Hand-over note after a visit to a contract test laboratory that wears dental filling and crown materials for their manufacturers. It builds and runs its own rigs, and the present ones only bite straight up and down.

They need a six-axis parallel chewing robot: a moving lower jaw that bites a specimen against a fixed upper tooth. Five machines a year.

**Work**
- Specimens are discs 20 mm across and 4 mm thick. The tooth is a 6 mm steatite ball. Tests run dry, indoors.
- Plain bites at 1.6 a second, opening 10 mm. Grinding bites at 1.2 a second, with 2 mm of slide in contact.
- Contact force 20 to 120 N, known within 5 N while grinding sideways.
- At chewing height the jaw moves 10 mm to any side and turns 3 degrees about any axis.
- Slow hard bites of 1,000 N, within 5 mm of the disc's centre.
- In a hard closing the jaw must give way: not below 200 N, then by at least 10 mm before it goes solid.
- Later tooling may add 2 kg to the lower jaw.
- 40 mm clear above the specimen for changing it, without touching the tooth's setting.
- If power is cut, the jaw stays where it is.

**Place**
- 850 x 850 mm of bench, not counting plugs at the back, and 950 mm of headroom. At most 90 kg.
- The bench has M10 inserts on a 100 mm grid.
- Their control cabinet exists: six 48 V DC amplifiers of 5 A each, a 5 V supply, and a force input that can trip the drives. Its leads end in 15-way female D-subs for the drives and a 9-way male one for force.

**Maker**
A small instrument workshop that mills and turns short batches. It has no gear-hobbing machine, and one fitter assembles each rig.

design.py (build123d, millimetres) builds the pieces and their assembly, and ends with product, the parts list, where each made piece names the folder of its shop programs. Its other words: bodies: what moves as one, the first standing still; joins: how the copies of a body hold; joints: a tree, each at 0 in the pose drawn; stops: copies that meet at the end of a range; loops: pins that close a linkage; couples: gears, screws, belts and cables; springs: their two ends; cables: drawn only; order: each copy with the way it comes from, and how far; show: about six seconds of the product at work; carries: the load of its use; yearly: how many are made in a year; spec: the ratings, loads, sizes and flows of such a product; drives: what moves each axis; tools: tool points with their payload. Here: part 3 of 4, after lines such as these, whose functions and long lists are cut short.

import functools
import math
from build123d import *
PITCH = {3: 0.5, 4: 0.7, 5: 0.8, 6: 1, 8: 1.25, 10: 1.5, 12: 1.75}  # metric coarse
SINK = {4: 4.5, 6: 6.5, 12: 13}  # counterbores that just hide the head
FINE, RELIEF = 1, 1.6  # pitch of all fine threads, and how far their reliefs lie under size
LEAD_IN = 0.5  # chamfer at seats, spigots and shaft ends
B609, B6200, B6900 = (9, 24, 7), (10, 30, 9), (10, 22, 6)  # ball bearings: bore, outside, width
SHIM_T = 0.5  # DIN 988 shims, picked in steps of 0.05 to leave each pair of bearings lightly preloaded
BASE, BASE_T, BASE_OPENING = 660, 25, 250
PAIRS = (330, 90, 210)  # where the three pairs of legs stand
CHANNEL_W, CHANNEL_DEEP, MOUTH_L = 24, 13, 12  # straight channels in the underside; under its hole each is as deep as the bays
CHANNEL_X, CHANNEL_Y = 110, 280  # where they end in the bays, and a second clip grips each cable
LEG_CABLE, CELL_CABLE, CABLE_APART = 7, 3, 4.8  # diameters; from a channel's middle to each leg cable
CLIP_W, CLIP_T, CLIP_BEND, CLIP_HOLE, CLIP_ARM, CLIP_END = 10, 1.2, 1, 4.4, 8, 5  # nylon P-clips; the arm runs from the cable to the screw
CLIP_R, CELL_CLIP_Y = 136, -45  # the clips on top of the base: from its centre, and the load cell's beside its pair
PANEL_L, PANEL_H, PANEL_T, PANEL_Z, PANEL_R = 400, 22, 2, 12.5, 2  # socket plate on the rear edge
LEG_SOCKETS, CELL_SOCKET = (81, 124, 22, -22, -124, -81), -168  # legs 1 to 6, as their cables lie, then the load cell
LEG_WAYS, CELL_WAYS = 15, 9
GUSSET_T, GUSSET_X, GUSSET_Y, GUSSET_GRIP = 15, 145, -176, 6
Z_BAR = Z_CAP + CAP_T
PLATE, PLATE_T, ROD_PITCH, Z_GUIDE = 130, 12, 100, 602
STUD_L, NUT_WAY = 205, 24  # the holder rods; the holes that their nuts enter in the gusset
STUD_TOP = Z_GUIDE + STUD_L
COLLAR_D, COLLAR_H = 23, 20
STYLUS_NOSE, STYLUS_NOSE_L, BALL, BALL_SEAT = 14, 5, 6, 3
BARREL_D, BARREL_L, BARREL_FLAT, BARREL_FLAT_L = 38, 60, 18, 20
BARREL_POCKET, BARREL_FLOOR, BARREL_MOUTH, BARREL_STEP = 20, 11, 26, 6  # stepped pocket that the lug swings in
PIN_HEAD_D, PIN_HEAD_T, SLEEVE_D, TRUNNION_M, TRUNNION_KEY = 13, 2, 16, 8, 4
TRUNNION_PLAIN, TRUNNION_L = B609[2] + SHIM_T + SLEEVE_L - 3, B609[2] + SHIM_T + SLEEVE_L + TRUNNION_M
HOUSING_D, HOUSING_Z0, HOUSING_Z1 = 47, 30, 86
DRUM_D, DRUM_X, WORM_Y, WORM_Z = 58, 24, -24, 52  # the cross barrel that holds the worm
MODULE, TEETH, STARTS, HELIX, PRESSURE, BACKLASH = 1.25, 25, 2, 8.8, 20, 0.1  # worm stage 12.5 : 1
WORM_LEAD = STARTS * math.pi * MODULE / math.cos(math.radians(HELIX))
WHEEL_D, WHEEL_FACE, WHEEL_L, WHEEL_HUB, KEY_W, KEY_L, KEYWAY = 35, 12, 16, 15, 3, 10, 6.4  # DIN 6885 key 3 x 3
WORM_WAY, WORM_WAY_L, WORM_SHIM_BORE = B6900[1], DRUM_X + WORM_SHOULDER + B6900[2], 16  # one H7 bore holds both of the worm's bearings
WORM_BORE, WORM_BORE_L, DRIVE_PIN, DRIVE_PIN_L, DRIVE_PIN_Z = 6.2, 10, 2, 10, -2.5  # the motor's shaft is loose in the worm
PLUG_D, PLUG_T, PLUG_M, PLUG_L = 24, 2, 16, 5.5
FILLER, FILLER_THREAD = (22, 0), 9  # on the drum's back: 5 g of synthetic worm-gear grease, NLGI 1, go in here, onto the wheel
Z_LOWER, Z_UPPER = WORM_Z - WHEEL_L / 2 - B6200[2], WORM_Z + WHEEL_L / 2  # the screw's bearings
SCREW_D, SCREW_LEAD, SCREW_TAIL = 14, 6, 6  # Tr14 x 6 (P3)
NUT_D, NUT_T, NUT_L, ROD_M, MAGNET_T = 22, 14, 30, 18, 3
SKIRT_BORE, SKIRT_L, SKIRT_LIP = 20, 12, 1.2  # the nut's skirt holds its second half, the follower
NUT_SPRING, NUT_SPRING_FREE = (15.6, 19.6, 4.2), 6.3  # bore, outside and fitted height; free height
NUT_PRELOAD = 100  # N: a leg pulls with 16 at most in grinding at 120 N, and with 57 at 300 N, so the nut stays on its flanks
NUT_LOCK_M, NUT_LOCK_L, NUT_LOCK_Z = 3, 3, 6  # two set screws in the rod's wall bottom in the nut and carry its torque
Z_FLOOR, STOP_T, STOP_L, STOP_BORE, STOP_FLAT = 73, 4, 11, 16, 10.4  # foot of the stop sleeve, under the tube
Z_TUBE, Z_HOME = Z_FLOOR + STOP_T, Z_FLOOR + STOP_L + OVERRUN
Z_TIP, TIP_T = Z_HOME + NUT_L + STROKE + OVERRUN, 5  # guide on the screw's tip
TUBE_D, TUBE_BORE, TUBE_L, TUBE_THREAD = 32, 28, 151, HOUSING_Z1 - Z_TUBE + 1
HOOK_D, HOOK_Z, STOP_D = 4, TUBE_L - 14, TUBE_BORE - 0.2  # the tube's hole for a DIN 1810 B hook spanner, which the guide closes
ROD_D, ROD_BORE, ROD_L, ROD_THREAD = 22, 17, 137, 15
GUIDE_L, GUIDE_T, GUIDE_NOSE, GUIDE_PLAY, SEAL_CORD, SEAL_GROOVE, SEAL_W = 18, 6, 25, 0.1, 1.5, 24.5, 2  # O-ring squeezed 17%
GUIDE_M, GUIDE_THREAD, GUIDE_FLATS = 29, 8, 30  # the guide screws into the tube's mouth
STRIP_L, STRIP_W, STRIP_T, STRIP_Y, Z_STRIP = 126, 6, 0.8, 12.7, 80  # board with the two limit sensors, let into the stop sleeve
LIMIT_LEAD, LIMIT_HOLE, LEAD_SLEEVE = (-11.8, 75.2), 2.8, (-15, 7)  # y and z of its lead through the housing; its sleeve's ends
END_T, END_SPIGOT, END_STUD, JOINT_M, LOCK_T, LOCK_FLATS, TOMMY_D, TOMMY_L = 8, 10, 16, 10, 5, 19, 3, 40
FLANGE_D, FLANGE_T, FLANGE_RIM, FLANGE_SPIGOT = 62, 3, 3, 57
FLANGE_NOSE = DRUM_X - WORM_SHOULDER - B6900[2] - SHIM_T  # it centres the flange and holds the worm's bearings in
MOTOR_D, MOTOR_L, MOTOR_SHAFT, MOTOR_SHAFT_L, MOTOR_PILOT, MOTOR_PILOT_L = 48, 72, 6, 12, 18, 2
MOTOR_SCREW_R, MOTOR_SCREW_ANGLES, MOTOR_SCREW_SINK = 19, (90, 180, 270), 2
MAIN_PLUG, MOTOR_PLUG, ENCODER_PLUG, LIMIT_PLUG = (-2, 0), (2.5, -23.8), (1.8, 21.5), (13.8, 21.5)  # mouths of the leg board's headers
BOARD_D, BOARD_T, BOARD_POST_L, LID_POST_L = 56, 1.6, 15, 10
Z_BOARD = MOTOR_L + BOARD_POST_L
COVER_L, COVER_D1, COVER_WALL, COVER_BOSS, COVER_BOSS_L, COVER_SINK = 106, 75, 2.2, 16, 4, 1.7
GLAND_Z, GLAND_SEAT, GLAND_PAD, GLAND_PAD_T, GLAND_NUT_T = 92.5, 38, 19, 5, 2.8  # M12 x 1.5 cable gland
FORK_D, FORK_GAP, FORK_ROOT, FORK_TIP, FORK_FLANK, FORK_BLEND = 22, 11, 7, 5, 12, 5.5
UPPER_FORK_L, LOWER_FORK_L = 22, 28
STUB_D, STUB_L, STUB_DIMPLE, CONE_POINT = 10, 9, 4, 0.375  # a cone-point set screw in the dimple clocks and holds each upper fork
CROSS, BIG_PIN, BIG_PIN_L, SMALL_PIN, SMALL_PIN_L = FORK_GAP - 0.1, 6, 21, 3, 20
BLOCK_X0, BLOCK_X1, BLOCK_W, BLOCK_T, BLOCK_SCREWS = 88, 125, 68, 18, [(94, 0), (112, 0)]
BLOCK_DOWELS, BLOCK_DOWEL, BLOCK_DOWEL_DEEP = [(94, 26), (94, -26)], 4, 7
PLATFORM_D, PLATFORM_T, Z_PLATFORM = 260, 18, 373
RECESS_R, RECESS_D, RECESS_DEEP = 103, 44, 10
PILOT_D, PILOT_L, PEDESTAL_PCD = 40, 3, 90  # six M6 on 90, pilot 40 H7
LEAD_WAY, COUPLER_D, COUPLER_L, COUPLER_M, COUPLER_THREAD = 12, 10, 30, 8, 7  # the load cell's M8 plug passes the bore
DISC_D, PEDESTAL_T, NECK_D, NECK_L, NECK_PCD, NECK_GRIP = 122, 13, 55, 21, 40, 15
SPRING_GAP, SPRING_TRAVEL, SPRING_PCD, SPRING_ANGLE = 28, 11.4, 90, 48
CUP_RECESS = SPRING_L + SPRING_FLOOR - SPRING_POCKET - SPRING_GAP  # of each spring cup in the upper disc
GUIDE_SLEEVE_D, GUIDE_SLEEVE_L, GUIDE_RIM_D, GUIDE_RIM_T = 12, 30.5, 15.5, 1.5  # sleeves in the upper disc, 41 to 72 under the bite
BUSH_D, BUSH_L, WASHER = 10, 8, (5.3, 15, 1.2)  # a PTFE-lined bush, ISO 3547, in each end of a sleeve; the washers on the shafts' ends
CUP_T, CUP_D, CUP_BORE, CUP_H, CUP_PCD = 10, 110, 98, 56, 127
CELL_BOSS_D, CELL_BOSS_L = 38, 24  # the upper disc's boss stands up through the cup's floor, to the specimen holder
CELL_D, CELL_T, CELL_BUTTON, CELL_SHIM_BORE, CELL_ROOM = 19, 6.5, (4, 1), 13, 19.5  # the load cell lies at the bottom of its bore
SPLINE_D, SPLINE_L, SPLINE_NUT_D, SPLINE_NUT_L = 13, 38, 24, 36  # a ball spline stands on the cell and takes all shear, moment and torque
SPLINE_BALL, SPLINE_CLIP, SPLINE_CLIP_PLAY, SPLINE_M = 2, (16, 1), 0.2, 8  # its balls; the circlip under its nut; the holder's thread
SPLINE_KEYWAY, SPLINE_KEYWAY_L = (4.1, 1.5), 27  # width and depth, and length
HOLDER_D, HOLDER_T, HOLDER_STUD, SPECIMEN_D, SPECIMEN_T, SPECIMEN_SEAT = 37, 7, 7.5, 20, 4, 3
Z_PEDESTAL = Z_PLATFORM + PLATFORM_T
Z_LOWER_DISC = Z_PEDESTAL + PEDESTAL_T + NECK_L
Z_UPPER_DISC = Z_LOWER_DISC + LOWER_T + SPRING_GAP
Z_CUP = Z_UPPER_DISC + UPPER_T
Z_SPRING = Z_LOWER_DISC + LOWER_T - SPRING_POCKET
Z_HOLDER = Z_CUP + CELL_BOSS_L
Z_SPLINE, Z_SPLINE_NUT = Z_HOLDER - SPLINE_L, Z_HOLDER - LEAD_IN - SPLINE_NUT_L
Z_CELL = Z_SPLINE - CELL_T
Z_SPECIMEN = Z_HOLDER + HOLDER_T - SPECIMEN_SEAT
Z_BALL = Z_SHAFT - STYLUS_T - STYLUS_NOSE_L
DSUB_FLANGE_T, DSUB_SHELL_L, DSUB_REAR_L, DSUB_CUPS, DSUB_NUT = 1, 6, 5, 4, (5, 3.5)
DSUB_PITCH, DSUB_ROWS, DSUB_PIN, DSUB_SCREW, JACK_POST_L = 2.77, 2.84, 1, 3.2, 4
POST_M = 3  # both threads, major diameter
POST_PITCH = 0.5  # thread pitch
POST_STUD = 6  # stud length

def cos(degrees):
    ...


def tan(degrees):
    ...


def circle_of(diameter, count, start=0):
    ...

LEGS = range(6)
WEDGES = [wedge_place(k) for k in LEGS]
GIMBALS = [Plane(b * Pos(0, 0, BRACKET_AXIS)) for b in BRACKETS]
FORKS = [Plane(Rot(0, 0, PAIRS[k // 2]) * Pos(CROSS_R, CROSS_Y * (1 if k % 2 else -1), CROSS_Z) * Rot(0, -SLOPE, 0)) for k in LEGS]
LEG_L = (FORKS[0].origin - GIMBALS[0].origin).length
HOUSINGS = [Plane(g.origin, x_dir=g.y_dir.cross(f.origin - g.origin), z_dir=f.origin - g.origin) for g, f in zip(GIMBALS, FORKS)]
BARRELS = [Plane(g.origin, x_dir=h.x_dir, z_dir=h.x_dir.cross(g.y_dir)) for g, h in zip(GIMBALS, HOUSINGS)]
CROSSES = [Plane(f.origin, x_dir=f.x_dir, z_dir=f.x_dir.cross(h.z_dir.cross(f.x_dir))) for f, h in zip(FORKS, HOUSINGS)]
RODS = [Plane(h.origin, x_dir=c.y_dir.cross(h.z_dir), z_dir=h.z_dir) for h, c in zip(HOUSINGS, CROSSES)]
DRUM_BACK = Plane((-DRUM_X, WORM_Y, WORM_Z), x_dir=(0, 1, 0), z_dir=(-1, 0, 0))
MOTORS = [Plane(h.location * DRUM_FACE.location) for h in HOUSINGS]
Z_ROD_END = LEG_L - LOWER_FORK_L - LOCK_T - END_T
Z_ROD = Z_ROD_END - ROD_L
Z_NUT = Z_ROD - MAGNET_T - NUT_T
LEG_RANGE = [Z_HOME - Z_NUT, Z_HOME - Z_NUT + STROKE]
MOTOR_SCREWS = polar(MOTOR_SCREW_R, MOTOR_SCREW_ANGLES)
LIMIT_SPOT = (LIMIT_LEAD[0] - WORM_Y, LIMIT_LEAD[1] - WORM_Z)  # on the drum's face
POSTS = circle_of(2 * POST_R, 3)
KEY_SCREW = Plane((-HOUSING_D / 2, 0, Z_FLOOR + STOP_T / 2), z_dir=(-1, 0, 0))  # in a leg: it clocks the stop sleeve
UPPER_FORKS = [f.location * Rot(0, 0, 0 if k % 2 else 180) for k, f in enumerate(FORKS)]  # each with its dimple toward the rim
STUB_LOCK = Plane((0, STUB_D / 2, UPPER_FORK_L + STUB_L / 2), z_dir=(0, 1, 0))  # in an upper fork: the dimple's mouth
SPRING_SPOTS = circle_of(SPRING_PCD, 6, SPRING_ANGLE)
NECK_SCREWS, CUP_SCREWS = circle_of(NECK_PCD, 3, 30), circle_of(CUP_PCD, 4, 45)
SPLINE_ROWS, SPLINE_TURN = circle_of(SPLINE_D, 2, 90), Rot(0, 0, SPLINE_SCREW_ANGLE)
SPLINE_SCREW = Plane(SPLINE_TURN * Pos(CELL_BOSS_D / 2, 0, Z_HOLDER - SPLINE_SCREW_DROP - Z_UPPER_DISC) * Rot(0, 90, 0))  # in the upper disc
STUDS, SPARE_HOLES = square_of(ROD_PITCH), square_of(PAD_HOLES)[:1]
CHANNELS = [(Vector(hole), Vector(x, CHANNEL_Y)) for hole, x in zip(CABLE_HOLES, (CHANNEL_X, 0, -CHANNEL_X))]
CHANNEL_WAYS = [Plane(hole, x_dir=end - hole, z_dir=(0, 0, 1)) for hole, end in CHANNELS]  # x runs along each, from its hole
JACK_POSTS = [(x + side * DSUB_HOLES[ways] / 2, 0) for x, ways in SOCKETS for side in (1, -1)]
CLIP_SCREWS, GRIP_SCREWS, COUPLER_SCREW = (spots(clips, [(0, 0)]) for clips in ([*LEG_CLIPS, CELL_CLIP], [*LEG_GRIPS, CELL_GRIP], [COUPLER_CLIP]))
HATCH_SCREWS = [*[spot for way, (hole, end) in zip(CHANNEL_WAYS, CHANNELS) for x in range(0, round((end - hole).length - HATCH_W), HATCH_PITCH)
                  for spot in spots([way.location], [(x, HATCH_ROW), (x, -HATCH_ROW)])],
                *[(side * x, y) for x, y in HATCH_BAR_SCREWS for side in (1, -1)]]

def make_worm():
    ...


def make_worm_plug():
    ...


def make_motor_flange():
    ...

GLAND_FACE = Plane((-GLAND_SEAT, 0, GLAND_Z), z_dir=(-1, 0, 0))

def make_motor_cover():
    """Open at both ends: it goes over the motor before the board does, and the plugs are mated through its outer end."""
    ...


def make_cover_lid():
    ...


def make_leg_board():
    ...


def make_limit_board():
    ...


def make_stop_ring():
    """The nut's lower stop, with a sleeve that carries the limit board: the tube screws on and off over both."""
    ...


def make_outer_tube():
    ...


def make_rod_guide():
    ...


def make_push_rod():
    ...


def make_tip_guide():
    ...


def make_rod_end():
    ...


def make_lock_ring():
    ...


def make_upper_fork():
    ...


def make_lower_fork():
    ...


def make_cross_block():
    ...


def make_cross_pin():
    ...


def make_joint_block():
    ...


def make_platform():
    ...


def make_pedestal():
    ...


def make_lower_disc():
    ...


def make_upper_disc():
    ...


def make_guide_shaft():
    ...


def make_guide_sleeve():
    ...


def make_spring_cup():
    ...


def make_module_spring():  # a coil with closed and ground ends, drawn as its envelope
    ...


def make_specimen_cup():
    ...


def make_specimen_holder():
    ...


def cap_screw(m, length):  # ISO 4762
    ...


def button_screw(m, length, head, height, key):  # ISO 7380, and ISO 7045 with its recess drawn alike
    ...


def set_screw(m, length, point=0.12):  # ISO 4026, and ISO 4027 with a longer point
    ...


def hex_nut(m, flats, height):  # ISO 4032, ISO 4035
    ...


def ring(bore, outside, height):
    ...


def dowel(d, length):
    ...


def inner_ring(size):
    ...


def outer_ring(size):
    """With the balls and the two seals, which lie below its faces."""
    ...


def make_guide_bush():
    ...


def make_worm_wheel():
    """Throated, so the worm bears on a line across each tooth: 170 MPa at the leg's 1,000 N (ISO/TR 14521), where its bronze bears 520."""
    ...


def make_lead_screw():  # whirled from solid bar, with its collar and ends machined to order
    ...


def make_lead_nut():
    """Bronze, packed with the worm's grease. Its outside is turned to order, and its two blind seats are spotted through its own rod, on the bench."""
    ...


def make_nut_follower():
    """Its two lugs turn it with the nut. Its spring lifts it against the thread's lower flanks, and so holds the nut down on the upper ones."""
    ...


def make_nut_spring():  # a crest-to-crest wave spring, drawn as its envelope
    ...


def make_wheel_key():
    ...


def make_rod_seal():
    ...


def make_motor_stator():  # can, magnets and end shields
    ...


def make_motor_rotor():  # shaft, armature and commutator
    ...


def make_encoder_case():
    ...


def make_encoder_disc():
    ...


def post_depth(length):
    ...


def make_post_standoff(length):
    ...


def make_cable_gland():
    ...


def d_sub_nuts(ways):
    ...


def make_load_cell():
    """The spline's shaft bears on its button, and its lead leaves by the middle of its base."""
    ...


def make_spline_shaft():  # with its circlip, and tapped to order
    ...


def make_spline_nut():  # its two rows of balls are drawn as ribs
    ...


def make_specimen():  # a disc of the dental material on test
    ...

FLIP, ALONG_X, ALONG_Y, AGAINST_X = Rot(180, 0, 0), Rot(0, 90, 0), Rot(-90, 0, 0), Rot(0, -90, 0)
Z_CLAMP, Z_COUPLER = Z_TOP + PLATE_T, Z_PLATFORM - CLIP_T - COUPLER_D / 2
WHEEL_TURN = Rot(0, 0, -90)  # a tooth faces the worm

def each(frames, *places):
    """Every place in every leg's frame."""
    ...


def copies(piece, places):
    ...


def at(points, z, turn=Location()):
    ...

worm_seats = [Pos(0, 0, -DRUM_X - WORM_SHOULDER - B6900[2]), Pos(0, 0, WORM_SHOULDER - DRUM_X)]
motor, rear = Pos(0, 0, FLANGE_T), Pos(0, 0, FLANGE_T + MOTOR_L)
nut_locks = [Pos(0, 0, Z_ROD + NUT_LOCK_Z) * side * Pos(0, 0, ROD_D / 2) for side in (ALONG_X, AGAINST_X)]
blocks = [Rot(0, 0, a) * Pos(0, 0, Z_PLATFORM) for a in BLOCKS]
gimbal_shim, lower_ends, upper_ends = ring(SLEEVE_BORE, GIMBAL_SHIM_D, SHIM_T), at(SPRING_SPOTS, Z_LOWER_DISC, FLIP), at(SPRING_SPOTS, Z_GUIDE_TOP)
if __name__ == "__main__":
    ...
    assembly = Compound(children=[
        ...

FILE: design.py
        *copies(make_lead_screw(), each(HOUSINGS, WHEEL_TURN)),  # Lead screw
        *copies(make_worm_wheel(), each(HOUSINGS, Pos(0, 0, WORM_Z) * WHEEL_TURN)),  # Worm wheel
        *copies(make_wheel_key(), each(HOUSINGS, WHEEL_TURN * Pos(KEYWAY - KEY_W - 0.2, 0, WORM_Z) * ALONG_X)),  # Wheel key
        *copies(hex_nut(10, 16, 5), each(HOUSINGS, Pos(0, 0, Z_LOWER) * FLIP)),  # Screw locknut
        *copies(make_tip_guide(), each(HOUSINGS, Pos(0, 0, Z_TIP))),  # Tip guide
        *copies(button_screw(5, 12, 9.5, 2.75, 3), each(HOUSINGS, Pos(0, 0, Z_TIP + TIP_T))),  # Tip screw
        *copies(make_stop_ring(), each(HOUSINGS, Pos(0, 0, Z_FLOOR))),  # Stop ring
        *copies(set_screw(3, 8), each(HOUSINGS, KEY_SCREW.offset((STOP_D - HOUSING_D) / 2 + 8).location)),  # Key screw
        *copies(make_outer_tube(), each(HOUSINGS, Pos(0, 0, Z_TUBE))),  # Outer tube
        *copies(make_limit_board(), each(HOUSINGS, Plane((0, -STRIP_Y - STRIP_T, Z_STRIP), x_dir=(0, 0, 1), z_dir=(0, 1, 0)).location)),  # Limit board
        *copies(make_rod_guide(), each(HOUSINGS, Pos(0, 0, Z_TUBE + TUBE_L))),  # Rod guide
        *copies(make_rod_seal(), each(HOUSINGS, Pos(0, 0, Z_TUBE + TUBE_L + SEAL_W / 2))),  # Rod seal
        *copies(make_worm(), each(MOTORS, Pos(0, 0, -DRUM_X))),  # Worm
        *copies(dowel(DRIVE_PIN, DRIVE_PIN_L), each(MOTORS, Pos(-DRIVE_PIN_L / 2, 0, DRIVE_PIN_Z) * ALONG_X)),  # Drive pin
        *copies(outer_ring(B6900), each(MOTORS, *worm_seats)),  # Worm bearing outer
        *copies(inner_ring(B6900), each(MOTORS, *worm_seats)),  # Worm bearing inner
        *copies(ring(WORM_SHIM_BORE, WORM_WAY - 0.1, SHIM_T), each(MOTORS, Pos(0, 0, -FLANGE_NOSE - SHIM_T))),  # Worm shim
        *copies(make_worm_plug(), each(HOUSINGS, DRUM_BACK.location)),  # Worm plug
        *copies(button_screw(5, 6, 9.5, 2.75, 3), each(HOUSINGS, DRUM_BACK.location * Pos(FILLER))),  # Filler screw
        *copies(make_motor_flange(), each(MOTORS)),  # Motor flange
        *copies(ring(2.05, LIMIT_HOLE - 0.1, LEAD_SLEEVE[1] - LEAD_SLEEVE[0]), each(MOTORS, Pos(*LIMIT_SPOT, LEAD_SLEEVE[0]))),  # Lead sleeve
        *copies(make_motor_stator(), each(MOTORS, motor)),  # Motor stator
        *copies(make_motor_rotor(), each(MOTORS, motor)),  # Motor rotor
        *copies(cap_screw(4, 55), each(MOTORS, *at(MOTOR_SCREWS, MOTOR_SCREW_SINK - 2 * DRUM_X, FLIP))),  # Motor screw
        *copies(make_encoder_case(), each(MOTORS, rear)),  # Encoder case
        *copies(make_encoder_disc(), each(MOTORS, rear)),  # Encoder disc
        *copies(make_post_standoff(BOARD_POST_L), each(MOTORS, *at(POSTS, FLANGE_T + MOTOR_L))),  # Board post
        *copies(make_leg_board(), each(MOTORS, motor * Pos(0, 0, Z_BOARD))),  # Leg board
        *copies(make_post_standoff(LID_POST_L), each(MOTORS, *at(POSTS, FLANGE_T + Z_BOARD + BOARD_T))),  # Lid post
        *copies(make_motor_cover(), each(MOTORS, motor)),  # Motor cover
        *copies(make_cover_lid(), each(MOTORS, motor)),  # Cover lid
        *copies(button_screw(3, 10, 5.7, 1.65, 2), each(MOTORS, *at(POSTS, FLANGE_T + COVER_L - COVER_SINK))),  # Cover screw
        *copies(make_cable_gland(), each(MOTORS, motor * GLAND_FACE.location)),  # Cable gland
        *copies(hex_nut(12, 15, GLAND_NUT_T), each(MOTORS, motor * GLAND_FACE.offset(-GLAND_PAD_T - GLAND_NUT_T).location)),  # Gland nut
        *copies(make_lead_nut(), each(RODS, Pos(0, 0, Z_NUT))),  # Lead nut
        *copies(make_nut_spring(), each(RODS, Pos(0, 0, Z_NUT + SKIRT_LIP))),  # Nut spring
        *copies(make_nut_follower(), each(RODS, Pos(0, 0, Z_NUT + SKIRT_LIP + NUT_SPRING[2]))),  # Nut follower
        *copies(ring(ROD_M + 0.1, ROD_D, MAGNET_T), each(RODS, Pos(0, 0, Z_NUT + NUT_T))),  # Limit magnet
        *copies(make_push_rod(), each(RODS, Pos(0, 0, Z_ROD))),  # Push rod
        *copies(set_screw(NUT_LOCK_M, NUT_LOCK_L), each(RODS, *nut_locks)),  # Nut lock screw
        *copies(make_rod_end(), each(RODS, Pos(0, 0, Z_ROD_END))),  # Rod end
        *copies(dowel(TOMMY_D, TOMMY_L), each(RODS, Pos(ROD_D / 2 - 0.5, 0, Z_ROD_END + END_T / 2) * AGAINST_X)),  # Tommy pin
        *copies(make_lock_ring(), each(RODS, Pos(0, 0, Z_ROD_END + END_T))),  # Lock ring
        *copies(make_lower_fork(), each(RODS, Pos(0, 0, LEG_L) * Rot(0, 0, 90) * FLIP)),  # Lower fork
        *copies(make_cross_block(), each(CROSSES)),  # Cross block
        *copies(make_cross_pin(), each(CROSSES, ALONG_X)),  # Cross pin
        *copies(dowel(SMALL_PIN, SMALL_PIN_L), each(CROSSES, ALONG_Y * Pos(0, 0, -SMALL_PIN_L / 2))),  # Small cross pin
        *copies(make_upper_fork(), UPPER_FORKS),  # Upper fork
        *copies(set_screw(5, 10, CONE_POINT), each(UPPER_FORKS, STUB_LOCK.offset(10 - STUB_DIMPLE / 2 + 5 * (0.5 - CONE_POINT)).location)),  # Fork screw
        *copies(make_joint_block(), blocks),  # Joint block
        *copies(dowel(BLOCK_DOWEL, 12), each(blocks, *at(BLOCK_DOWELS, -6))),  # Block dowel
        *copies(cap_screw(6, 20), each(blocks, *at(BLOCK_SCREWS, PLATFORM_T - RECESS_DEEP))),  # Block screw
        Pos(0, 0, Z_PLATFORM) * make_platform(),  # Platform-1
        Pos(0, 0, Z_PEDESTAL) * make_pedestal(),  # Pedestal-1
        *copies(cap_screw(6, 22), at(circle_of(PEDESTAL_PCD, 6), Z_PLATFORM + SINK[6], FLIP)),  # Pedestal screw
        Pos(0, 0, Z_LOWER_DISC) * make_lower_disc(),  # Lower disc-1
        *copies(cap_screw(5, 25), at(NECK_SCREWS, Z_LOWER_DISC - NECK_GRIP, FLIP)),  # Neck screw
        *copies(make_guide_sleeve(), upper_ends),  # Guide sleeve
        *copies(make_guide_bush(), each(upper_ends, Pos(0, 0, -GUIDE_SLEEVE_L), Pos(0, 0, -BUSH_L - LEAD_IN))),  # Guide bush
        *copies(make_module_spring(), at(SPRING_SPOTS, Z_SPRING)),  # Module spring
        *copies(make_spring_cup(), at(SPRING_SPOTS, Z_UPPER_DISC + CUP_RECESS)),  # Spring cup
        *copies(make_guide_shaft(), at(SPRING_SPOTS, Z_SPRING)),  # Guide shaft
        *copies(ring(*WASHER), lower_ends + upper_ends),  # Shaft washer
        *copies(button_screw(5, 10, 9.5, 3.7, 3), each(lower_ends + upper_ends, Pos(0, 0, WASHER[2]))),  # Shaft screw
        Pos(0, 0, Z_UPPER_DISC) * make_upper_disc(),  # Upper disc-1
        Pos(0, 0, Z_CUP) * make_specimen_cup(),  # Specimen cup-1
        *copies(cap_screw(4, 12), at(CUP_SCREWS, Z_CUP + CUP_T - SINK[4])),  # Cup screw
        Pos(0, 0, Z_CELL - SHIM_T) * ring(CELL_SHIM_BORE, CELL_D, SHIM_T),  # Cell shim-1
        Pos(0, 0, Z_CELL) * make_load_cell(),  # Load cell-1
        Pos(0, 0, Z_SPLINE) * SPLINE_TURN * make_spline_shaft(),  # Spline shaft-1
        Pos(0, 0, Z_SPLINE_NUT) * SPLINE_TURN * make_spline_nut(),  # Spline nut-1
        Pos(0, 0, Z_UPPER_DISC) * SPLINE_SCREW.offset((SPLINE_NUT_D - CELL_BOSS_D) / 2 - SPLINE_KEYWAY[1] + 8).location * set_screw(4, 8),  # Spline screw-1
        Pos(0, 0, Z_HOLDER) * make_specimen_holder(),  # Specimen holder-1
        Pos(0, 0, Z_SPECIMEN) * make_specimen(),  # Specimen-1
    ])


# ---------------------------------------------------------------- product
ALU, STAINLESS, ALLOY_STEEL = "aluminium 6061-T6", "stainless steel 303", "alloy steel 42CrMo4"
BRASS, BRONZE, ACETAL = "brass C360", "phosphor bronze", "acetal (POM)"
GREY, SILVER, LIGHT, VIOLET, BLUE, GREEN = (f"{colour} anodised" for colour in ("#9c9c9c", "#b4b4b4", "#d6d6d6", "#7470f4", "#3f6fd0", "#35c135"))
X, Y, Z = Vector(1, 0, 0), Vector(0, 1, 0), Vector(0, 0, 1)
MOTOR_RPM, MOTOR_NM, EFFICIENCY = 7000, 0.25, 0.35  # that of worm (0.65) and screw (0.54) together, both greased
MM_A_TURN = SCREW_LEAD * STARTS / TEETH  # 0.48, so 0.00096 mm for each of the encoder's 500 lines
LEG_SPEED = MOTOR_RPM / 60 * MM_A_TURN  # 56 mm/s: the jaw opens 17 mm at 1.2 Hz, 12 mm at 1.6 Hz
NUT_DRAG = 0.9 * NUT_PRELOAD  # the thrust that the friction of the nut's two sprung halves costs
LEG_PEAK = round(MOTOR_NM * 2000 * math.pi / MM_A_TURN * EFFICIENCY - NUT_DRAG)


def made(name, material, finish, *threads, **more):
    return {name: {"folder": name.lower().replace(" ", "_"), "material": material, "finish": finish, **({"threads": list(threads)} if threads else {}), **more}}


def thread(male, d, start, end, pitch=FINE):
    start, end = (tuple(p) if isinstance(p, (tuple, Vector)) else (0, 0, p) for p in (start, end))
    return {"male": male, "d": d, "pitch": pitch, "from": start, "to": end}


def unit(name, material, finish, grams, *threads):
    return {"bought": name, "material": material, "finish": finish, "grams": grams, **({"threads": list(threads)} if threads else {})}


def named(piece, count, first=0):
    return [f"{piece}-{first + n + 1}" for n in range(count)]


def of(leg, *pieces, count=1):
    """One leg's copies of these pieces."""
    return [name for piece in pieces for name in named(piece, count, leg * count)]


def put(what, way=Z, travel=40, **more):
    return {"put": [what] if isinstance(what, str) else what, **({"from": tuple(way), "travel": travel} if way else {}), **more}


def group(name, first, *steps):
    return {"group": name, "steps": [{"put": [first] if isinstance(first, str) else first}, *steps]}


def hinge(name, on, moves, where, axis, swing=None):
    return {"name": name, "type": "hinge", "on": on, "moves": moves, "at": tuple(where), "axis": tuple(axis), **({"range": swing} if swing else {})}


MOTOR = "brushed DC motor 48 V 180 W, 7000 rpm, 0.25 N m at 4.5 A, 48 x 72"
ENCODER = "optical shaft encoder 22 mm, 500 lines and index, 5 V"
LEAD_SCREW = f"whirled lead screw Tr14 x 6 (P3) with bronze anti-backlash nut, preloaded to {NUT_PRELOAD} N (spring {NUT_SPRING_FREE} free, {NUT_SPRING[2]} fitted)"
SPLINE = "ball spline 13 mm, stainless, sealed, nut 24 x 36, static ratings 10 N m of torque and 19 N m of moment"
CHEEK_BEARING, BARREL_BEARING = "flanged ball bearing F609, open, 9 x 24 x 7", "deep-groove ball bearing 609, open, 9 x 24 x 7"
GIMBAL_SHIM = unit("shim ring DIN 988, 9 x 15 x 0.5", "steel", "bright steel", 0.44)


def standoff(kind, length, grams):
    return unit(f"male-female hexagon {kind} M3 x {length} + 6, 5.5 across flats, brass", "brass", "brass", grams,
                thread(True, POST_M, -1.5 * POST_PITCH, -POST_STUD, POST_PITCH), thread(False, POST_M, length, length - post_depth(length), POST_PITCH))


def d_sub(name, ways, grams):
    return unit(name, "steel, tin plated", "nickel", grams, *[thread(False, 3, (*p, 0), (*p, -DSUB_NUT[1]), PITCH[3]) for p in d_sub_nuts(ways)])


PIECES = {
    **made("Base plate", ALU, GREY),
    **made("Socket plate", "aluminium 5052-H32", GREY),
    **made("Cable cover", "aluminium 5052-H32", GREY),
    **made("Column foot", ALU, GREY),
    **made("Column", ALU, SILVER),
    **made("Front cap", ALU, GREY),
    **made("Rear cap", ALU, GREY),
    **made("Back bar", ALU, SILVER),
    **made("Centre bar", ALU, SILVER),
    **made("Right brace", ALU, SILVER),
    **made("Left brace", ALU, SILVER),
    **made("Gusset", ALU, GREY),
    **made("Top plate", ALU, BLUE),
    **made("Guide plate", ALU, GREY, *[thread(False, 12, (*p, PLATE_T), (*p, 0), PITCH[12]) for p in STUDS]),
    **made("Clamp collar", ALU, BLUE),
    **made("Rod collar", STAINLESS, "stainless steel", thread(False, 12, 0, COLLAR_H, PITCH[12])),
    **made("Stylus shaft", STAINLESS, "stainless steel"),
    **made("Stylus", "stainless steel 316", "stainless steel"),
    **made("Wedge", ALU, VIOLET),
    **made("Gimbal bracket", ALU, LIGHT),
    **made("Gimbal barrel", "steel C45", "blackened steel",
           *[thread(False, TRUNNION_M, (0, s * BARREL_FLAT, 0), (0, s * BARREL_POCKET / 2, 0)) for s in (1, -1)]),
    **made("Trunnion", ALLOY_STEEL, "bright steel", thread(True, TRUNNION_M, -TRUNNION_PLAIN, -TRUNNION_L)),
    **made("Trunnion sleeve", STAINLESS, "stainless steel"),
    **made("Lug pin", ALLOY_STEEL, "bright steel"),
    **made("Lug spacer", STAINLESS, "stainless steel"),
    **made("Lug cap", "aluminium 7075-T6", GREEN),
    **made("Gear housing", "aluminium A356", "#35c135 paint", thread(False, TUBE_D, HOUSING_Z1, Z_TUBE - 1),
           thread(False, PLUG_M, DRUM_BACK.origin, DRUM_BACK.origin + X * (2 * DRUM_X - WORM_WAY_L))),

    **made("Worm", "case-hardening steel 16MnCr5", "ground steel"),
    **made("Worm plug", BRASS, "brass", thread(True, PLUG_M, -1.5, -PLUG_L)),
    **made("Motor flange", ALU, GREEN),
    **made("Motor cover", "PA12", "#9a9a9a plastic"),
    **made("Cover lid", "PA12", "#9a9a9a plastic"),
    **made("Leg board", "FR4", "green"),
    **made("Limit board", "FR4", "green"),
    **made("Stop ring", ALU, "aluminium"),
    **made("Outer tube", ALU, "#aaa7e0 anodised", thread(True, TUBE_D, 0, TUBE_THREAD), thread(False, GUIDE_M, TUBE_L, TUBE_L - GUIDE_THREAD - 1.5)),
    **made("Rod guide", ACETAL, "#8c8c8c plastic", thread(True, GUIDE_M, -1.5, -GUIDE_THREAD)),
    **made("Tip guide", BRONZE, "bronze"),
    **made("Push rod", "stainless steel 304", "stainless steel", thread(False, ROD_M, 0, ROD_THREAD), thread(False, ROD_M, ROD_L, ROD_L - ROD_THREAD)),
    **made("Rod end", BRASS, "brass", thread(True, ROD_M, -2, -END_SPIGOT), thread(True, JOINT_M, END_T + 1.5, END_T + END_STUD)),
    **made("Lock ring", BRONZE, "bronze", thread(False, JOINT_M, 0, LOCK_T)),
    **made("Lower fork", ALLOY_STEEL, "#3fb871 paint", thread(False, JOINT_M, LOWER_FORK_L, FORK_ROOT + FORK_GAP / 2)),
    **made("Upper fork", ALLOY_STEEL, "#e48be0 paint"),
    **made("Cross block", BRONZE, "#24508c paint"),
    **made("Cross pin", "tool steel O1", "bright steel"),
    **made("Joint block", "aluminium 7075-T6", GREY),
    **made("Platform", ALU, GREY),
    **made("Pedestal", ALU, SILVER),
    **made("Lower disc", ALU, SILVER),
    **made("Upper disc", ALU, SILVER),
    **made("Guide shaft", ALLOY_STEEL, "ground steel"),
    **made("Guide sleeve", STAINLESS, "stainless steel"),
    **made("Spring cup", ALU, "#c4f4f0 anodised"),
    **made("Module spring", "spring steel", "#c4f4f0 paint"),
    **made("Specimen cup", ALU, "#5b55ee anodised"),
    **made("Specimen holder", "stainless steel 316", "stainless steel", thread(True, SPLINE_M, -1.5, -HOLDER_STUD)),
    **{name: {"bought": size, **({} if size.startswith("ORING") else {"finish": "stainless steel"})} for name, size in {
        "Panel screw": "ISO4762 M4x10", "Foot screw": "ISO4762 M6x16", "Lower column screw": "ISO10642 M12x35", "Upper column screw": "ISO4762 M12x35",
        "Cap screw": "ISO4762 M8x30", "Gusset screw": "ISO4762 M8x20", "Top plate screw": "ISO4762 M6x20", "Collar screw": "ISO4762 M4x16",
        "Clip screw": "ISO7045 M4x10", "Clip washer": "ISO7089 M4", "Front holder rod": f"ROD M12x{STUD_L}", "Rod nut": "ISO4032 M12",
        "Wedge screw": "ISO4762 M8x20", "Wedge dowel": "ISO2338 6x16", "Bracket screw": "ISO4762 M6x16", "Bracket dowel": "ISO2338 4x12",
        "Screw bearing outer": "BEARING 6200", "Screw bearing inner": "BEARING 6200",
        "Worm bearing outer": "BEARING 6900", "Worm bearing inner": "BEARING 6900",
        "Lug pin screw": "ISO7380 M6x12", "Screw locknut": "ISO4035 M10x1", "Tip screw": "ISO7380 M5x12", "Rod seal": "ORING 22x1.5",
        "Key screw": "ISO4026 M3x8", "Cover screw": "ISO7380 M3x10", "Nut lock screw": "ISO4026 M3x3", "Block screw": "ISO4762 M6x20",
        "Pedestal screw": "ISO4762 M6x22", "Neck screw": "ISO4762 M5x25", "Shaft screw": "ISO7045 M5x10", "Cup screw": "ISO4762 M4x12",
        "Spline screw": "ISO4026 M4x8", "Stylus screw": "ISO4026 M5x8", "Guide plate screw": "ISO4762 M5x60", "Filler screw": "ISO7380 M5x6",
        "Block dowel": "ISO2338 4x12", "Lug pin washer": "ISO7089 M6", "Lug cap screw": "ISO4762 M3x12", "Lug cap dowel": "ISO2338 3x10",
        "Cable cover screw": "ISO10642 M3x8"}.items()},
    "Clamp screw": {"bought": "ISO4762 M5x16", "finish": "blackened steel"},
    "Rear holder rod": {"bought": f"ROD M12x{STUD_L}", "finish": "#5b84d8 paint"},
    "Motor screw": {"bought": "ISO4762 M4x55", "finish": "brass"},
    "Cable clip": {**unit("nylon P-clip 7 mm, 10 wide, M4, black", "pa6", "black plastic", 0.65), "flexible": True},
    "Lead clip": {**unit("nylon P-clip 3 mm, 10 wide, M4, black", "pa6", "black plastic", 0.5), "flexible": True},
    "Coupler clip": {**unit("nylon P-clip 10 mm, 10 wide, M4, black", "pa6", "black plastic", 0.8), "flexible": True},
    "Cell plug": unit("M8 sensor plug, 4 pins, A-coded, moulded on the load cell's lead", "PUR", "black plastic", 6,
                      thread(True, COUPLER_M, 0, -COUPLER_THREAD)),
    "Cell coupler": unit("M8 sensor socket, 4 pins, A-coded, moulded on a screened lead", "PUR", "black plastic", 5,
                         thread(False, COUPLER_M, 0, COUPLER_THREAD + 2)),
    "Lead sleeve": unit("adhesive-lined heat-shrink sleeve 3 : 1, 22 long", "polyolefin", "black plastic", 0.06),
    "Trunnion shim": GIMBAL_SHIM,
    "Lug shim": GIMBAL_SHIM,
    "Worm shim": unit("shim ring DIN 988, 16 x 22 x 0.5", "steel", "bright steel", 0.7),
    "Drive pin": unit("hardened dowel pin 2 m6 x 10, steel, ISO 8734", "hardened steel, 60 HRC", "ground steel", 0.25),
    "Fork screw": unit("cone-point set screw ISO 4027 M5 x 10, 45H", "steel", "blackened steel", 1.1, thread(True, 5, 0, -8, PITCH[5])),
    "Bearing shim": unit("shim ring DIN 988, 22 x 30 x 0.5", "steel", "bright steel", 1.3),
    "Tommy pin": unit("hardened dowel pin 3 m6 x 40, steel, ISO 8734", "hardened steel, 60 HRC", "ground steel", 2.2),
    "Cable gland": {"bought": "GLAND M12", "finish": "#6a6a6a plastic"},
    "Cheek bearing outer": unit(CHEEK_BEARING, "bearing steel 100Cr6", "bright steel", 11.5),
    "Cheek bearing inner": unit(CHEEK_BEARING, "bearing steel 100Cr6", "bright steel", 4.5),
    "Barrel bearing outer": unit(BARREL_BEARING, "bearing steel 100Cr6", "bright steel", 10),
    "Barrel bearing inner": unit(BARREL_BEARING, "bearing steel 100Cr6", "bright steel", 4.5),
    "Gland nut": unit("gland locknut M12 x 1.5, 15 across flats", "brass, nickel plated", "nickel", 1.9, thread(False, 12, 0, GLAND_NUT_T, 1.5)),
    "Leg socket": d_sub("D-sub DA-15 male panel connector, power inlet socket 48 V, 5 A a pin, solder cups, M3 nuts", LEG_WAYS, 9),
    "Cell socket": d_sub("D-sub DE-9 female panel socket, solder cups, M3 nuts", CELL_WAYS, 7),
    "Jack post": standoff("jack post", JACK_POST_L, 1),
    "Steatite ball": unit("steatite ball 6 mm", "ceramic", "#e8e4d8 plastic", 0.3),
    "Lead screw": unit(LEAD_SCREW, "steel C45", "bright steel", 170, thread(True, B6200[0], Z_LOWER - SCREW_TAIL, Z_LOWER + 1),
                       thread(False, 5, Z_TIP, Z_TIP - 10, PITCH[5])),
    "Lead nut": unit(LEAD_SCREW, BRONZE, "bronze", 25, thread(True, ROD_M, NUT_T, NUT_L)),
    "Nut follower": unit(LEAD_SCREW, BRONZE, "bronze", 9),
    "Nut spring": unit(LEAD_SCREW, "spring steel", "bright steel", 1.2),
    "Worm wheel": unit("throated worm wheel, module 1.25, 25 teeth, for a right-hand worm of 2 starts and 8.8 degrees, bore 10 H7 with keyway",
                       "worm-gear bronze CuSn12Ni2", "bronze", 83),
    "Wheel key": unit("parallel key DIN6885 A 3 x 3 x 10, steel C45", "steel C45", "bright steel", 0.66),
    "Limit magnet": unit("ring magnet 22 x 18 x 3, neodymium, axially magnetised", "neodymium", "nickel", 2.8),  # its marked north face lies on the nut
    "Motor stator": unit(MOTOR, "steel", "dark grey paint", 440, *[thread(False, 4, (*p, 0), (*p, 8), PITCH[4]) for p in circle_of(2 * MOTOR_SCREW_R, 4)],
                         *[thread(False, 3, (*p, MOTOR_L), (*p, MOTOR_L - 7.5), PITCH[3]) for p in POSTS]),
    "Motor rotor": unit(MOTOR, "steel", "copper", 210),
    "Encoder case": unit(ENCODER, "PC", "black plastic", 6),
    "Encoder disc": unit(ENCODER, "aluminium", "aluminium", 1),
    "Board post": standoff("standoff", BOARD_POST_L, 3.3),
    "Lid post": standoff("standoff", LID_POST_L, 2.2),
    "Small cross pin": unit("hardened dowel pin 3 m6 x 20, steel, ISO 8734", "hardened steel, 60 HRC", "ground steel", 1.1),
    "Guide bush": unit("wrapped composite bush 8 x 10 x 8, PTFE-lined, ISO 3547", "steel", "bronze", 1.7),
    "Shaft washer": unit("large washer ISO 7093 M5, 5.3 x 15 x 1.2", "steel", "zinc steel", 1.45),
    "Load cell": unit("strain-gauge button load cell 1 kN, 0.25%, 0.08 mm at full load, safe to 1.5 kN, 19 x 6.5, 5 V bridge",
                      "stainless steel", "stainless steel", 11),
    "Cell shim": unit("shim ring DIN 988, 13 x 19 x 0.5", "steel", "bright steel", 0.6),
    "Spline shaft": unit(SPLINE, "stainless steel, hardened", "ground steel", 34, thread(False, SPLINE_M, SPLINE_L, SPLINE_L - HOLDER_STUD - 1.5)),
    "Spline nut": unit(SPLINE, "stainless steel, hardened", "ground steel", 70),
    # The specimen is the work and no part of the machine: it is cemented in, and changed with its holder
    "Specimen": unit("test disc of dental composite 20 x 4", "resin", "#e6dcb4 plastic", 2.4),
}

BODIES = {
    "frame": [],
    "stylus": ["Stylus shaft-1", "Stylus-1", "Stylus screw-1", "Steatite ball-1", "Guide plate-1", "Guide plate screw-1",
               *named("Rear holder rod", 2), *named("Front holder rod", 2), *named("Rod nut", 4)],
    **{f"collar {n}": [collar] for n, collar in enumerate(named("Rod collar", 4), 1)},
    "platform": ["Platform-1", "Pedestal-1", "Lower disc-1", *named("Joint block", 3), *named("Block screw", 6), *named("Block dowel", 6),
                 *named("Upper fork", 6), *named("Fork screw", 6), *named("Pedestal screw", 6), *named("Neck screw", 3), *named("Module spring", 6),
                 *named("Guide shaft", 6), *named("Shaft washer", 12), *named("Shaft screw", 12),
                 "Coupler clip-1", "Clip washer-8", "Clip screw-8", "Cell plug-1", "Cell coupler-1"],
    "table": ["Upper disc-1", "Specimen cup-1", "Load cell-1", "Specimen holder-1", "Specimen-1", *named("Guide sleeve", 6), *named("Guide bush", 12),
              *named("Spring cup", 6), *named("Cup screw", 4), "Cell shim-1", "Spline shaft-1", "Spline nut-1", "Spline screw-1"],
}
STYLUS_RANGE = [0, Z_BAR - GUSSET_T - Z_GUIDE - PLATE_T]
COLLAR_TURN = -360 / PITCH[12]  # for each mm that a collar is run down
JOINTS = [{"name": "stylus", "type": "slide", "on": "frame", "moves": "stylus", "at": (0, 0, Z_CLAMP), "axis": tuple(Z), "range": STYLUS_RANGE,
           "holds_by": ["Clamp collar-1", "Stylus shaft-1"]},
          *[{"name": f"collar {n}", "type": "screw", "on": "stylus", "moves": f"collar {n}", "at": (*p, Z_CLAMP), "axis": tuple(Z), "pitch": PITCH[12],
             "range": [STYLUS_RANGE[1] * COLLAR_TURN, (Z_CLAMP - STUD_TOP - 2) * COLLAR_TURN], "after": {"stylus": STYLUS_RANGE[1]}, "comes_out": True}
            for n, p in enumerate(STUDS, 1)]]
JOINS = [["Steatite ball-1", "Stylus-1", "glue"], ["Specimen-1", "Specimen holder-1", "glue"], ["Coupler clip-1", "Cell coupler-1", "clamp"],
         *[[shaft, "Lower disc-1", "press"] for shaft in named("Guide shaft", 6)], *[[sleeve, "Upper disc-1", "press"] for sleeve in named("Guide sleeve", 6)],
         *[[bush, f"Guide sleeve-{n // 2 + 1}", "press"] for n, bush in enumerate(named("Guide bush", 12))],
         *[[pin, f"Joint block-{n // 2 + 1}", "press"] for n, pin in enumerate(named("Block dowel", 6))]]
EARS = [side * (FORK_GAP + FORK_D) / 4 for side in (1, -1)]  # the cross pin runs in both ears of its fork
SWINGS = [-15, 11], [-17, 9]  # every gimbal swings from -16 to 10 degrees off square, and the two legs of a pair lean 1 degree, opposite ways
LOOPS, COUPLES, DRIVES = [], [], []
for k in LEGS:
    n, gimbal, housing, drum, cross = k + 1, GIMBALS[k], HOUSINGS[k], MOTORS[k], CROSSES[k]
    BODIES[f"barrel {n}"] = (of(k, "Gimbal barrel")
                             + of(k, "Trunnion", "Trunnion sleeve", "Trunnion shim", "Cheek bearing inner", "Barrel bearing outer", count=2))
    BODIES[f"housing {n}"] = (of(k, "Gear housing", "Lug cap", "Bearing shim", "Lug pin", "Lug pin screw", "Stop ring", "Key screw", "Outer tube",
                                 "Limit board", "Rod guide", "Rod seal", "Worm shim", "Worm plug", "Filler screw", "Motor flange", "Lead sleeve",
                                 "Motor stator", "Encoder case", "Leg board", "Motor cover", "Cover lid", "Cable gland", "Gland nut", "Lug pin washer",
                                 "Lug cap dowel")
                              + of(k, "Barrel bearing inner", "Lug spacer", "Lug shim", "Screw bearing outer", "Worm bearing outer", count=2)
                              + of(k, "Motor screw", "Board post", "Lid post", "Cover screw", count=3) + of(k, "Lug cap screw", count=4))
    BODIES[f"rod {n}"] = (of(k, "Push rod", "Lead nut", "Nut follower", "Nut spring", "Limit magnet", "Rod end", "Tommy pin", "Lock ring", "Lower fork")
                          + of(k, "Nut lock screw", count=2))
    BODIES[f"screw {n}"] = of(k, "Lead screw", "Worm wheel", "Wheel key", "Screw locknut", "Tip guide", "Tip screw") + of(k, "Screw bearing inner", count=2)
    BODIES[f"rotor {n}"] = of(k, "Motor rotor", "Worm", "Drive pin", "Encoder disc") + of(k, "Worm bearing inner", count=2)
    BODIES[f"cross {n}"] = of(k, "Cross block", "Cross pin", "Small cross pin")
    JOINTS += [
        hinge(f"tilt {n}", "frame", f"barrel {n}", gimbal.origin, gimbal.y_dir, [-20, 20]),
        hinge(f"swing {n}", f"barrel {n}", f"housing {n}", housing.origin, housing.x_dir, SWINGS[k % 2]),  # until the housing nears a cheek, or its lug the barrel
        # The rod's turn is its nut's on the screw, which also shifts it by 1 mm in 60 degrees
        {"name": f"leg {n}", "type": "turn-slide", "on": f"housing {n}", "moves": f"rod {n}", "at": tuple(housing.origin + housing.z_dir * (Z_TUBE + TUBE_L)),
         "axis": tuple(housing.z_dir), "range": {"slide": LEG_RANGE, "turn": [-30, 30]}},
        hinge(f"screw {n}", f"housing {n}", f"screw {n}", housing.origin + housing.z_dir * WORM_Z, housing.z_dir),
        hinge(f"motor {n}", f"housing {n}", f"rotor {n}", drum.origin, drum.z_dir),
        hinge(f"knuckle {n}", f"rod {n}", f"cross {n}", cross.origin, cross.y_dir, [-30, 30]),
    ]
    if k:
        LOOPS += [{"between": [f"cross {n}", "platform"], "at": tuple(cross.origin + cross.x_dir * ear), "axis": tuple(cross.x_dir)} for ear in EARS]
    else:
        JOINTS.append(hinge("platform", f"cross {n}", "platform", cross.origin, cross.x_dir, [-30, 30]))
    COUPLES += [{"follows": f"screw {n}", "drive": f"leg {n}.slide", "ratio": -360 / SCREW_LEAD, "between": of(k, "Lead screw", "Lead nut"), "unit": True},
                {"follows": f"motor {n}", "drive": f"screw {n}", "ratio": -TEETH / STARTS, "between": of(k, "Worm", "Worm wheel")}]
    DRIVES.append({"joint": f"leg {n}.slide", "by": of(k, "Motor stator", "Motor rotor"), "rated": 1000, "peak": LEG_PEAK, "speed": LEG_SPEED, "brake": False})
    JOINS += [[*of(k, a, b), how] for a, b, how in (
        ("Limit board", "Stop ring", "glue"), ("Encoder case", "Motor stator", "glue"), ("Encoder disc", "Motor rotor", "press"),
        ("Drive pin", "Motor rotor", "press"), ("Tommy pin", "Rod end", "press"), ("Cross pin", "Cross block", "press"),
        ("Small cross pin", "Cross block", "press"), ("Lug cap dowel", "Gear housing", "press"))]
    JOINS.append([of(k, "Screw bearing outer", count=2)[1], f"Gear housing-{n}", "press"])
    JOINS += [[ring_name, f"{host}-{n}", "press"]
              for piece, host in (("Cheek bearing outer", "Gimbal bracket"), ("Barrel bearing outer", "Gimbal barrel"), ("Worm bearing inner", "Worm"))
              for ring_name in of(k, piece, count=2)]
    # The dowels are m6 in H7 holes, a light drive fit, and shut in by the piece that they locate
    JOINS += [[pin, host, "press"] for piece, host in (("Wedge dowel", "Base plate-1"), ("Bracket dowel", f"Wedge-{n}")) for pin in of(k, piece, count=2)]
JOINTS.append({"name": "spring module", "type": "slide", "on": "platform", "moves": "table", "at": (0, 0, Z_UPPER_DISC), "axis": tuple(Z),
               "range": [-SPRING_TRAVEL, 0]})


def leg_steps(k):
    """A leg is built on the bench, from its wedge to its upper fork. Every metal thread in it is set with medium threadlocker."""
    n, up, out, side, gimbal = k + 1, HOUSINGS[k].z_dir, HOUSINGS[k].x_dir, HOUSINGS[k].y_dir, GIMBALS[k]

    def both(*pieces):
        return zip(*(of(k, piece, count=2) for piece in pieces))

    lower, upper = both("Screw bearing outer", "Screw bearing inner")
    rear, front = both("Worm bearing outer", "Worm bearing inner")
    ends = zip((out, -out), both("Lug spacer", "Lug shim", "Barrel bearing outer", "Barrel bearing inner"))
    cheeks = zip((gimbal.y_dir, -gimbal.y_dir), both("Trunnion sleeve", "Trunnion shim", "Cheek bearing outer", "Cheek bearing inner", "Trunnion"))
    return [
        group(f"drive {n}", of(k, "Motor stator", "Motor rotor"), put(of(k, "Encoder case", "Encoder disc"), out, 15), put(of(k, "Drive pin"), side, 12)),
        group(f"worm {n}", of(k, "Worm"), put(list(front), out, 15)),
        group(f"sensors {n}", of(k, "Stop ring"), put(of(k, "Limit board"), -side, 5)),
        group(f"guide {n}", of(k, "Rod guide"), put(of(k, "Rod seal"), up, 10)),
        group(f"cover {n}", of(k, "Motor cover"), put(of(k, "Cable gland"), -side, 12),
              put(of(k, "Gland nut"), None, path=[tuple(side * 20), tuple(out * 30)])),
        group(f"top joint {n}", of(k, "Upper fork"), put(of(k, "Cross block"), -FORKS[k].z_dir, 15), put(of(k, "Cross pin"), FORKS[k].x_dir, 25),
              put(of(k, "Lower fork"), -up, 20), put(of(k, "Small cross pin"), CROSSES[k].y_dir, 25)),
        group(f"bracket {n}", of(k, "Wedge"), put(of(k, "Bracket dowel", count=2), gimbal.z_dir, 10), put(of(k, "Gimbal bracket"), gimbal.z_dir, 10),
              put(of(k, "Bracket screw", count=2), gimbal.z_dir, 30)),
        group(f"leg {n}", of(k, "Gear housing"), put(list(rear), out, 50), put(list(upper), -up, 50), put(of(k, "Lead screw"), up, 65),
              put(of(k, "Wheel key"), None, path=[tuple(-side * 19), tuple(out * 35)]), put(of(k, "Worm wheel"), -up, 45),
              put(list(lower), -up, 30), put(of(k, "Screw locknut"), -up, 20), put(of(k, "Bearing shim"), -up, 20),
              put(of(k, "Lug cap dowel"), -up, 15), put(of(k, "Lug cap"), -up, 30), put(of(k, "Lug cap screw", count=4), -up, 15),
              put(f"@sensors {n}", up, 140), put(of(k, "Key screw"), -out, 12),
              put(f"@worm {n}", out, 50, lead=WORM_LEAD, at=tuple(MOTORS[k].origin)), put(of(k, "Worm shim"), out, 15),
              put(of(k, "Motor flange"), out, 15), put(of(k, "Lead sleeve"), out, 25), put(f"@drive {n}", out, 20),
              put(of(k, "Motor screw", count=3), -out, 60), put(of(k, "Worm plug"), -out, 10), put(of(k, "Filler screw"), -out, 10),
              put(of(k, "Lead nut", "Nut spring", "Nut follower"), up, 130), put(of(k, "Limit magnet"), up, 120), put(of(k, "Tip guide"), up, 10),
              put(of(k, "Tip screw"), up, 20), put(of(k, "Push rod"), up, 120),
              *[put(screw, RODS[k].x_dir * way, 8) for screw, way in zip(of(k, "Nut lock screw", count=2), (1, -1))],
              put(of(k, "Outer tube"), up, 180), put(f"@guide {n}", up, 45),
              put(of(k, "Rod end"), up, 20), put(of(k, "Tommy pin"), -out, 30), put(of(k, "Lock ring"), up, 20), put(f"@top joint {n}", up, 20),
              put(of(k, "Board post", count=3), out, 10), put(f"@cover {n}", out, 110), put(of(k, "Leg board"), out, 20),
              put(of(k, "Lid post", count=3), out, 25), put(of(k, "Cover lid"), out, 10), put(of(k, "Cover screw", count=3), out, 15),
              put(of(k, "Gimbal barrel"), -BARRELS[k].z_dir, 35),
              *[step for way, (spacer, shim, *rings) in ends for step in (put(spacer, way, 30), put(shim, way, 12), put(rings, way, 12))],
              put(of(k, "Lug pin"), out, 65), put(of(k, "Lug pin washer"), -out, 5), put(of(k, "Lug pin screw"), -out, 15),
              put(f"@bracket {n}", -gimbal.z_dir, 45),
              *[step for way, (sleeve, shim, *rings, pin) in cheeks
                for step in (put(sleeve, way, 32), put(shim, way, 12), put(rings, way, 10), put(pin, way, TRUNNION_L + 3))]),
        put(of(k, "Wedge dowel", count=2), Z, 12), put(f"@leg {n}", Z, 12),
        put(of(k, "Wedge screw", count=2), None, path=[tuple(Z * 48), tuple(Plane(WEDGES[k]).x_dir * BASE / 4)]),
    ]


# The legs are run in while the platform is lowered, and then out, which slides each stub into its block.
RUN_IN = {copy: tuple(HOUSINGS[k].z_dir * -(STUB_L + 1)) for k in LEGS for copy in (*BODIES[f"rod {k + 1}"], *BODIES[f"cross {k + 1}"], *of(k, "Upper fork"))}
ORDER = [
    {"put": ["Base plate-1"]},
    *[step for k in LEGS for step in leg_steps(k)],
    group("table", "Upper disc-1", put(named("Guide sleeve", 6), Z, 45), put(named("Guide bush", 12)[::2], -Z, 12), put(named("Guide bush", 12)[1::2], Z, 22),
          put(named("Spring cup", 6), -Z, 25), put("Cell shim-1", Z, 50), put("Load cell-1", Z, 50), put(["Spline nut-1", "Spline shaft-1"], Z, 45),
          put("Spline screw-1", SPLINE_SCREW.z_dir, 12)),
    group("module", "Lower disc-1", put(named("Guide shaft", 6), Z, 15), put(named("Shaft washer", 6), -Z, 5), put(named("Shaft screw", 6), -Z, 12),
          put(named("Module spring", 6), Z, 50), put("@table", Z, 40), put(named("Shaft washer", 6, 6), Z, 12), put(named("Shaft screw", 6, 6), Z, 22),
          put("Pedestal-1", -Z, 10), put(named("Neck screw", 3), -Z, 50)),
    *[group(f"block {n + 1}", of(n, "Joint block"), put(of(n, "Block dowel", count=2), Z, 10)) for n in range(3)],
    group("coupler", "Coupler clip-1", put("Cell coupler-1", -X, 25)),
    group("platform", "Platform-1", put("@module", Z, 10), put(named("Pedestal screw", 6), -Z, 30), *[put(f"@block {n + 1}", -Z, 10) for n in range(3)],
          put(named("Block screw", 6), Z, 35), put("@coupler", -Z, 10), put("Clip washer-8", -Z, 10), put("Clip screw-8", -Z, 15)),
    put("@platform", Z, 40, aside=RUN_IN), *[put(of(k, "Fork screw"), Plane(UPPER_FORKS[k]).y_dir, 15) for k in LEGS],
    group("specimen", "Specimen holder-1", put("Specimen-1", Z, 10)),
    put("Specimen cup-1", Z, 30), put(named("Cup screw", 4), Z, 20), put("@specimen", Z, 10), put("Cell plug-1", X, 10),
    # With the base on trestles the cables are laid in its channels, soldered to the sockets, clipped at both ends, and covered.
    group("sockets", "Socket plate-1", put([*named("Leg socket", 6), "Cell socket-1"], -Y, 15), put(named("Jack post", len(JACK_POSTS)), Y, 10)),
    put("@sockets", Y, 20), put(named("Panel screw", 4), Y, 15),
    *[put(named("Cable clip", 6)[side::2], Z, 12) for side in (0, 1)], put("Lead clip-1", Z, 12),
    *[put(named(piece, len(CLIP_SCREWS)), Z, 60) for piece in ("Clip washer", "Clip screw")],
    *[put(named("Cable clip", 6, 6)[side::2], -Z, 15) for side in (0, 1)], put("Lead clip-2", -Z, 15),
    *[put(named(piece, len(GRIP_SCREWS), len(CLIP_SCREWS) + 1), -Z, 25) for piece in ("Clip washer", "Clip screw")],
    put("Cable cover-1", -Z, 10), put(named("Cable cover screw", len(HATCH_SCREWS)), -Z, 12),
    *[step for n in (1, 2, 3) for step in (
        group(f"column {n}", f"Column foot-{n}", put(f"Column-{n}", Z, 10), put(f"Lower column screw-{n}", -Z, 40)), put(f"@column {n}", Z, 10))],
    put(named("Foot screw", 12), Z, 25), put(["Front cap-1", *named("Rear cap", 2)], Z, 10), put(named("Upper column screw", 3), Z, 50),
    group("clamp", "Top plate-1", put("Clamp collar-1", Z, 10), put(named("Collar screw", 2), -Z, 25)),
    group("holder", "Guide plate-1", put(named("Rear holder rod", 2) + named("Front holder rod", 2), Z, 15), put(named("Rod nut", 4), Z, 200)),
    group("top frame", "Gusset-1", put("Back bar-1", Z, 10), put("Centre bar-1", Z, 45), put(["Right brace-1", "Left brace-1"], Z, 45),
          put(named("Gusset screw", 6), -Z, 30), put("@clamp", Z, 10), put("Stylus shaft-1", Z, 210), put(named("Top plate screw", 2), Z, 30),
          put("Clamp screw-1", -X, 30), put("@holder", -Z, 270), put("Guide plate screw-1", Y, 65), put(named("Rod collar", 4), Z, 80),
          put("Stylus-1", -Z, 20), put("Stylus screw-1", Y, 12), put("Steatite ball-1", -Z, 8)),
    put("@top frame", Z, 30), *[put(screw, -Z, 60) for screw in named("Cap screw", 8)],
]


def leg_lengths(side=0.0, back=0.0, rise=0.0, roll=0.0, pitch=0.0, yaw=0.0):
    """The six strokes that shift the specimen and turn it about its face."""
    face = Pos(0, 0, Z_SPECIMEN + SPECIMEN_T)
    move = Pos(side, back, rise) * face * Rot(pitch, roll, yaw) * face.inverse()
    return {f"leg {k + 1}.slide": round(((move * Pos(FORKS[k].origin)).position - GIMBALS[k].origin).length - LEG_L, 2) for k in LEGS}


LIFT = 34  # the stylus is set this much higher, so that the legs chew near mid-stroke
BITE, PRESS = LIFT + Z_BALL - BALL / 2 - Z_SPECIMEN - SPECIMEN_T, 2  # the rise at which the ball touches, and the springs' travel in a hard bite of 300 N
CREEP = 0.1  # the last of each closing stroke, which is run at 2 mm/s


def chew(side):
    """The jaw opens, swings out to one side, closes there and grinds to the middle, at 20 to 120 N: one cycle at about 1.4 Hz."""
    return [leg_lengths(side=3 * side, back=3, rise=BITE - 10, pitch=2, roll=0.5 * side),
            leg_lengths(side=7 * side, back=1.5, rise=BITE - 6, pitch=1, roll=1.5 * side, yaw=2.5 * side),
            leg_lengths(side=2.5 * side, rise=BITE - CREEP), leg_lengths(side=2.5 * side, rise=BITE), leg_lengths(rise=BITE)]


HARD_BITE = [{**leg_lengths(rise=BITE + press), "spring module": -press} for press in (PRESS, 0)]
POSES = [leg_lengths(), leg_lengths(rise=BITE - CREEP), leg_lengths(rise=BITE), *[pose for side in (1, -1, 1, -1) for pose in chew(side)], *HARD_BITE]
SHOW = [{"move": {"stylus": LIFT}, "seconds": 0.7}, {"move": {f"collar {n}": LIFT * COLLAR_TURN for n in (1, 2, 3, 4)}, "seconds": 0.7},
        *[{"move": pose, "seconds": round(max(abs(pose[leg] - last[leg]) for leg in POSES[0]) / LEG_SPEED + 0.05, 2)} for last, pose in zip(POSES, POSES[1:])]]


def bends(body, frame, corners, radius):
    """Points and headings of a cable that runs straight between round bends."""
    points = [frame.from_local_coords(p) for p in corners]
    runs = [(b - a).normalized() for a, b in zip(points, points[1:])]
    way = [(points[0], runs[0])]
    for corner, u, v in zip(points[1:], runs, runs[1:]):
        half = u.get_angle(v) / 2
        way += [(corner - u * radius * tan(half), u), (corner + (v - u).normalized() * radius * (1 / cos(half) - 1), (u + v).normalized()),
                (corner + v * radius * tan(half), v)]
    return [[body, tuple(p), tuple(d)] for p, d in [*way, (points[-1], runs[-1])]]


def cable(d, finish, *stretches):
    return {"d": d, "finish": finish, "through": [point for stretch in stretches for point in stretch]}


LEG_BEND, CELL_BEND, LOOP_X, BESIDE_X = 21.5, 9.5, -84, -39  # cables and leads
Z_CLIPPED, Z_CELL_CLIPPED = (BASE_T + CLIP_T + d / 2 for d in (LEG_CABLE, CELL_CABLE))
Z_CHANNEL, Z_CELL_GRIPPED = (CHANNEL_DEEP - CLIP_T - d / 2 for d in (LEG_CABLE, CELL_CABLE))
Z_ARCH, Z_SLACK = Z_CHANNEL + 2 * LEG_BEND + 0.5, BASE_T / 2
Z_REAR, Z_GLAND, Y_CUPS = FLANGE_T + MOTOR_L, FLANGE_T + GLAND_Z, BASE / 2 - DSUB_REAR_L - DSUB_CUPS
Z_PLUGS = FLANGE_T + Z_BOARD + BOARD_T + 2.4


def leg_cable(k):
    """From the leg board through the gland, back along the motor, in a free loop to its clip, and through the base and a second clip to the socket."""
    side, pair, way, end = 1 if k % 2 else -1, Plane(Rot(0, 0, PAIRS[k // 2])), CHANNEL_WAYS[k // 2], CHANNELS[k // 2][1]
    across = way.y_dir * math.copysign(CABLE_APART, side * way.y_dir.dot(pair.y_dir))
    down, back, y = way.origin + across, Z_GLAND - 2 * LEG_BEND - 1, side * CABLE_APART
    loop = [(130, 22, 90), (100, 14, 70), (100, y, Z_CLIPPED)] if k % 2 else [(150, -140, 95), (100, -90, 70), (100, y, Z_CLIPPED)]
    loop += [(CLIP_R + 18, y, Z_CLIPPED), (CLIP_R + 31, y, Z_ARCH)]
    last = 9 if abs(LEG_SOCKETS[k]) > CHANNEL_X else 11.6  # from its last bend's corner to the socket
    return cable(LEG_CABLE, "#c8c8c8 plastic",
                 bends(f"housing {k + 1}", MOTORS[k], [(*MAIN_PLUG, Z_GLAND), (LOOP_X, 0, Z_GLAND), (LOOP_X, 0, back), (BESIDE_X, 0, back),
                                                       (BESIDE_X, 0, -DRUM_X)], LEG_BEND),
                 bends("frame", Plane.XY, [*[pair.from_local_coords(p) for p in loop], down + Z * Z_ARCH, down + Z * Z_CHANNEL,
                                           end + across + way.x_dir * 16 + Z * Z_CHANNEL,
                                           (LEG_SOCKETS[k], Y_CUPS - last, PANEL_Z), (LEG_SOCKETS[k], Y_CUPS, PANEL_Z)], LEG_BEND))
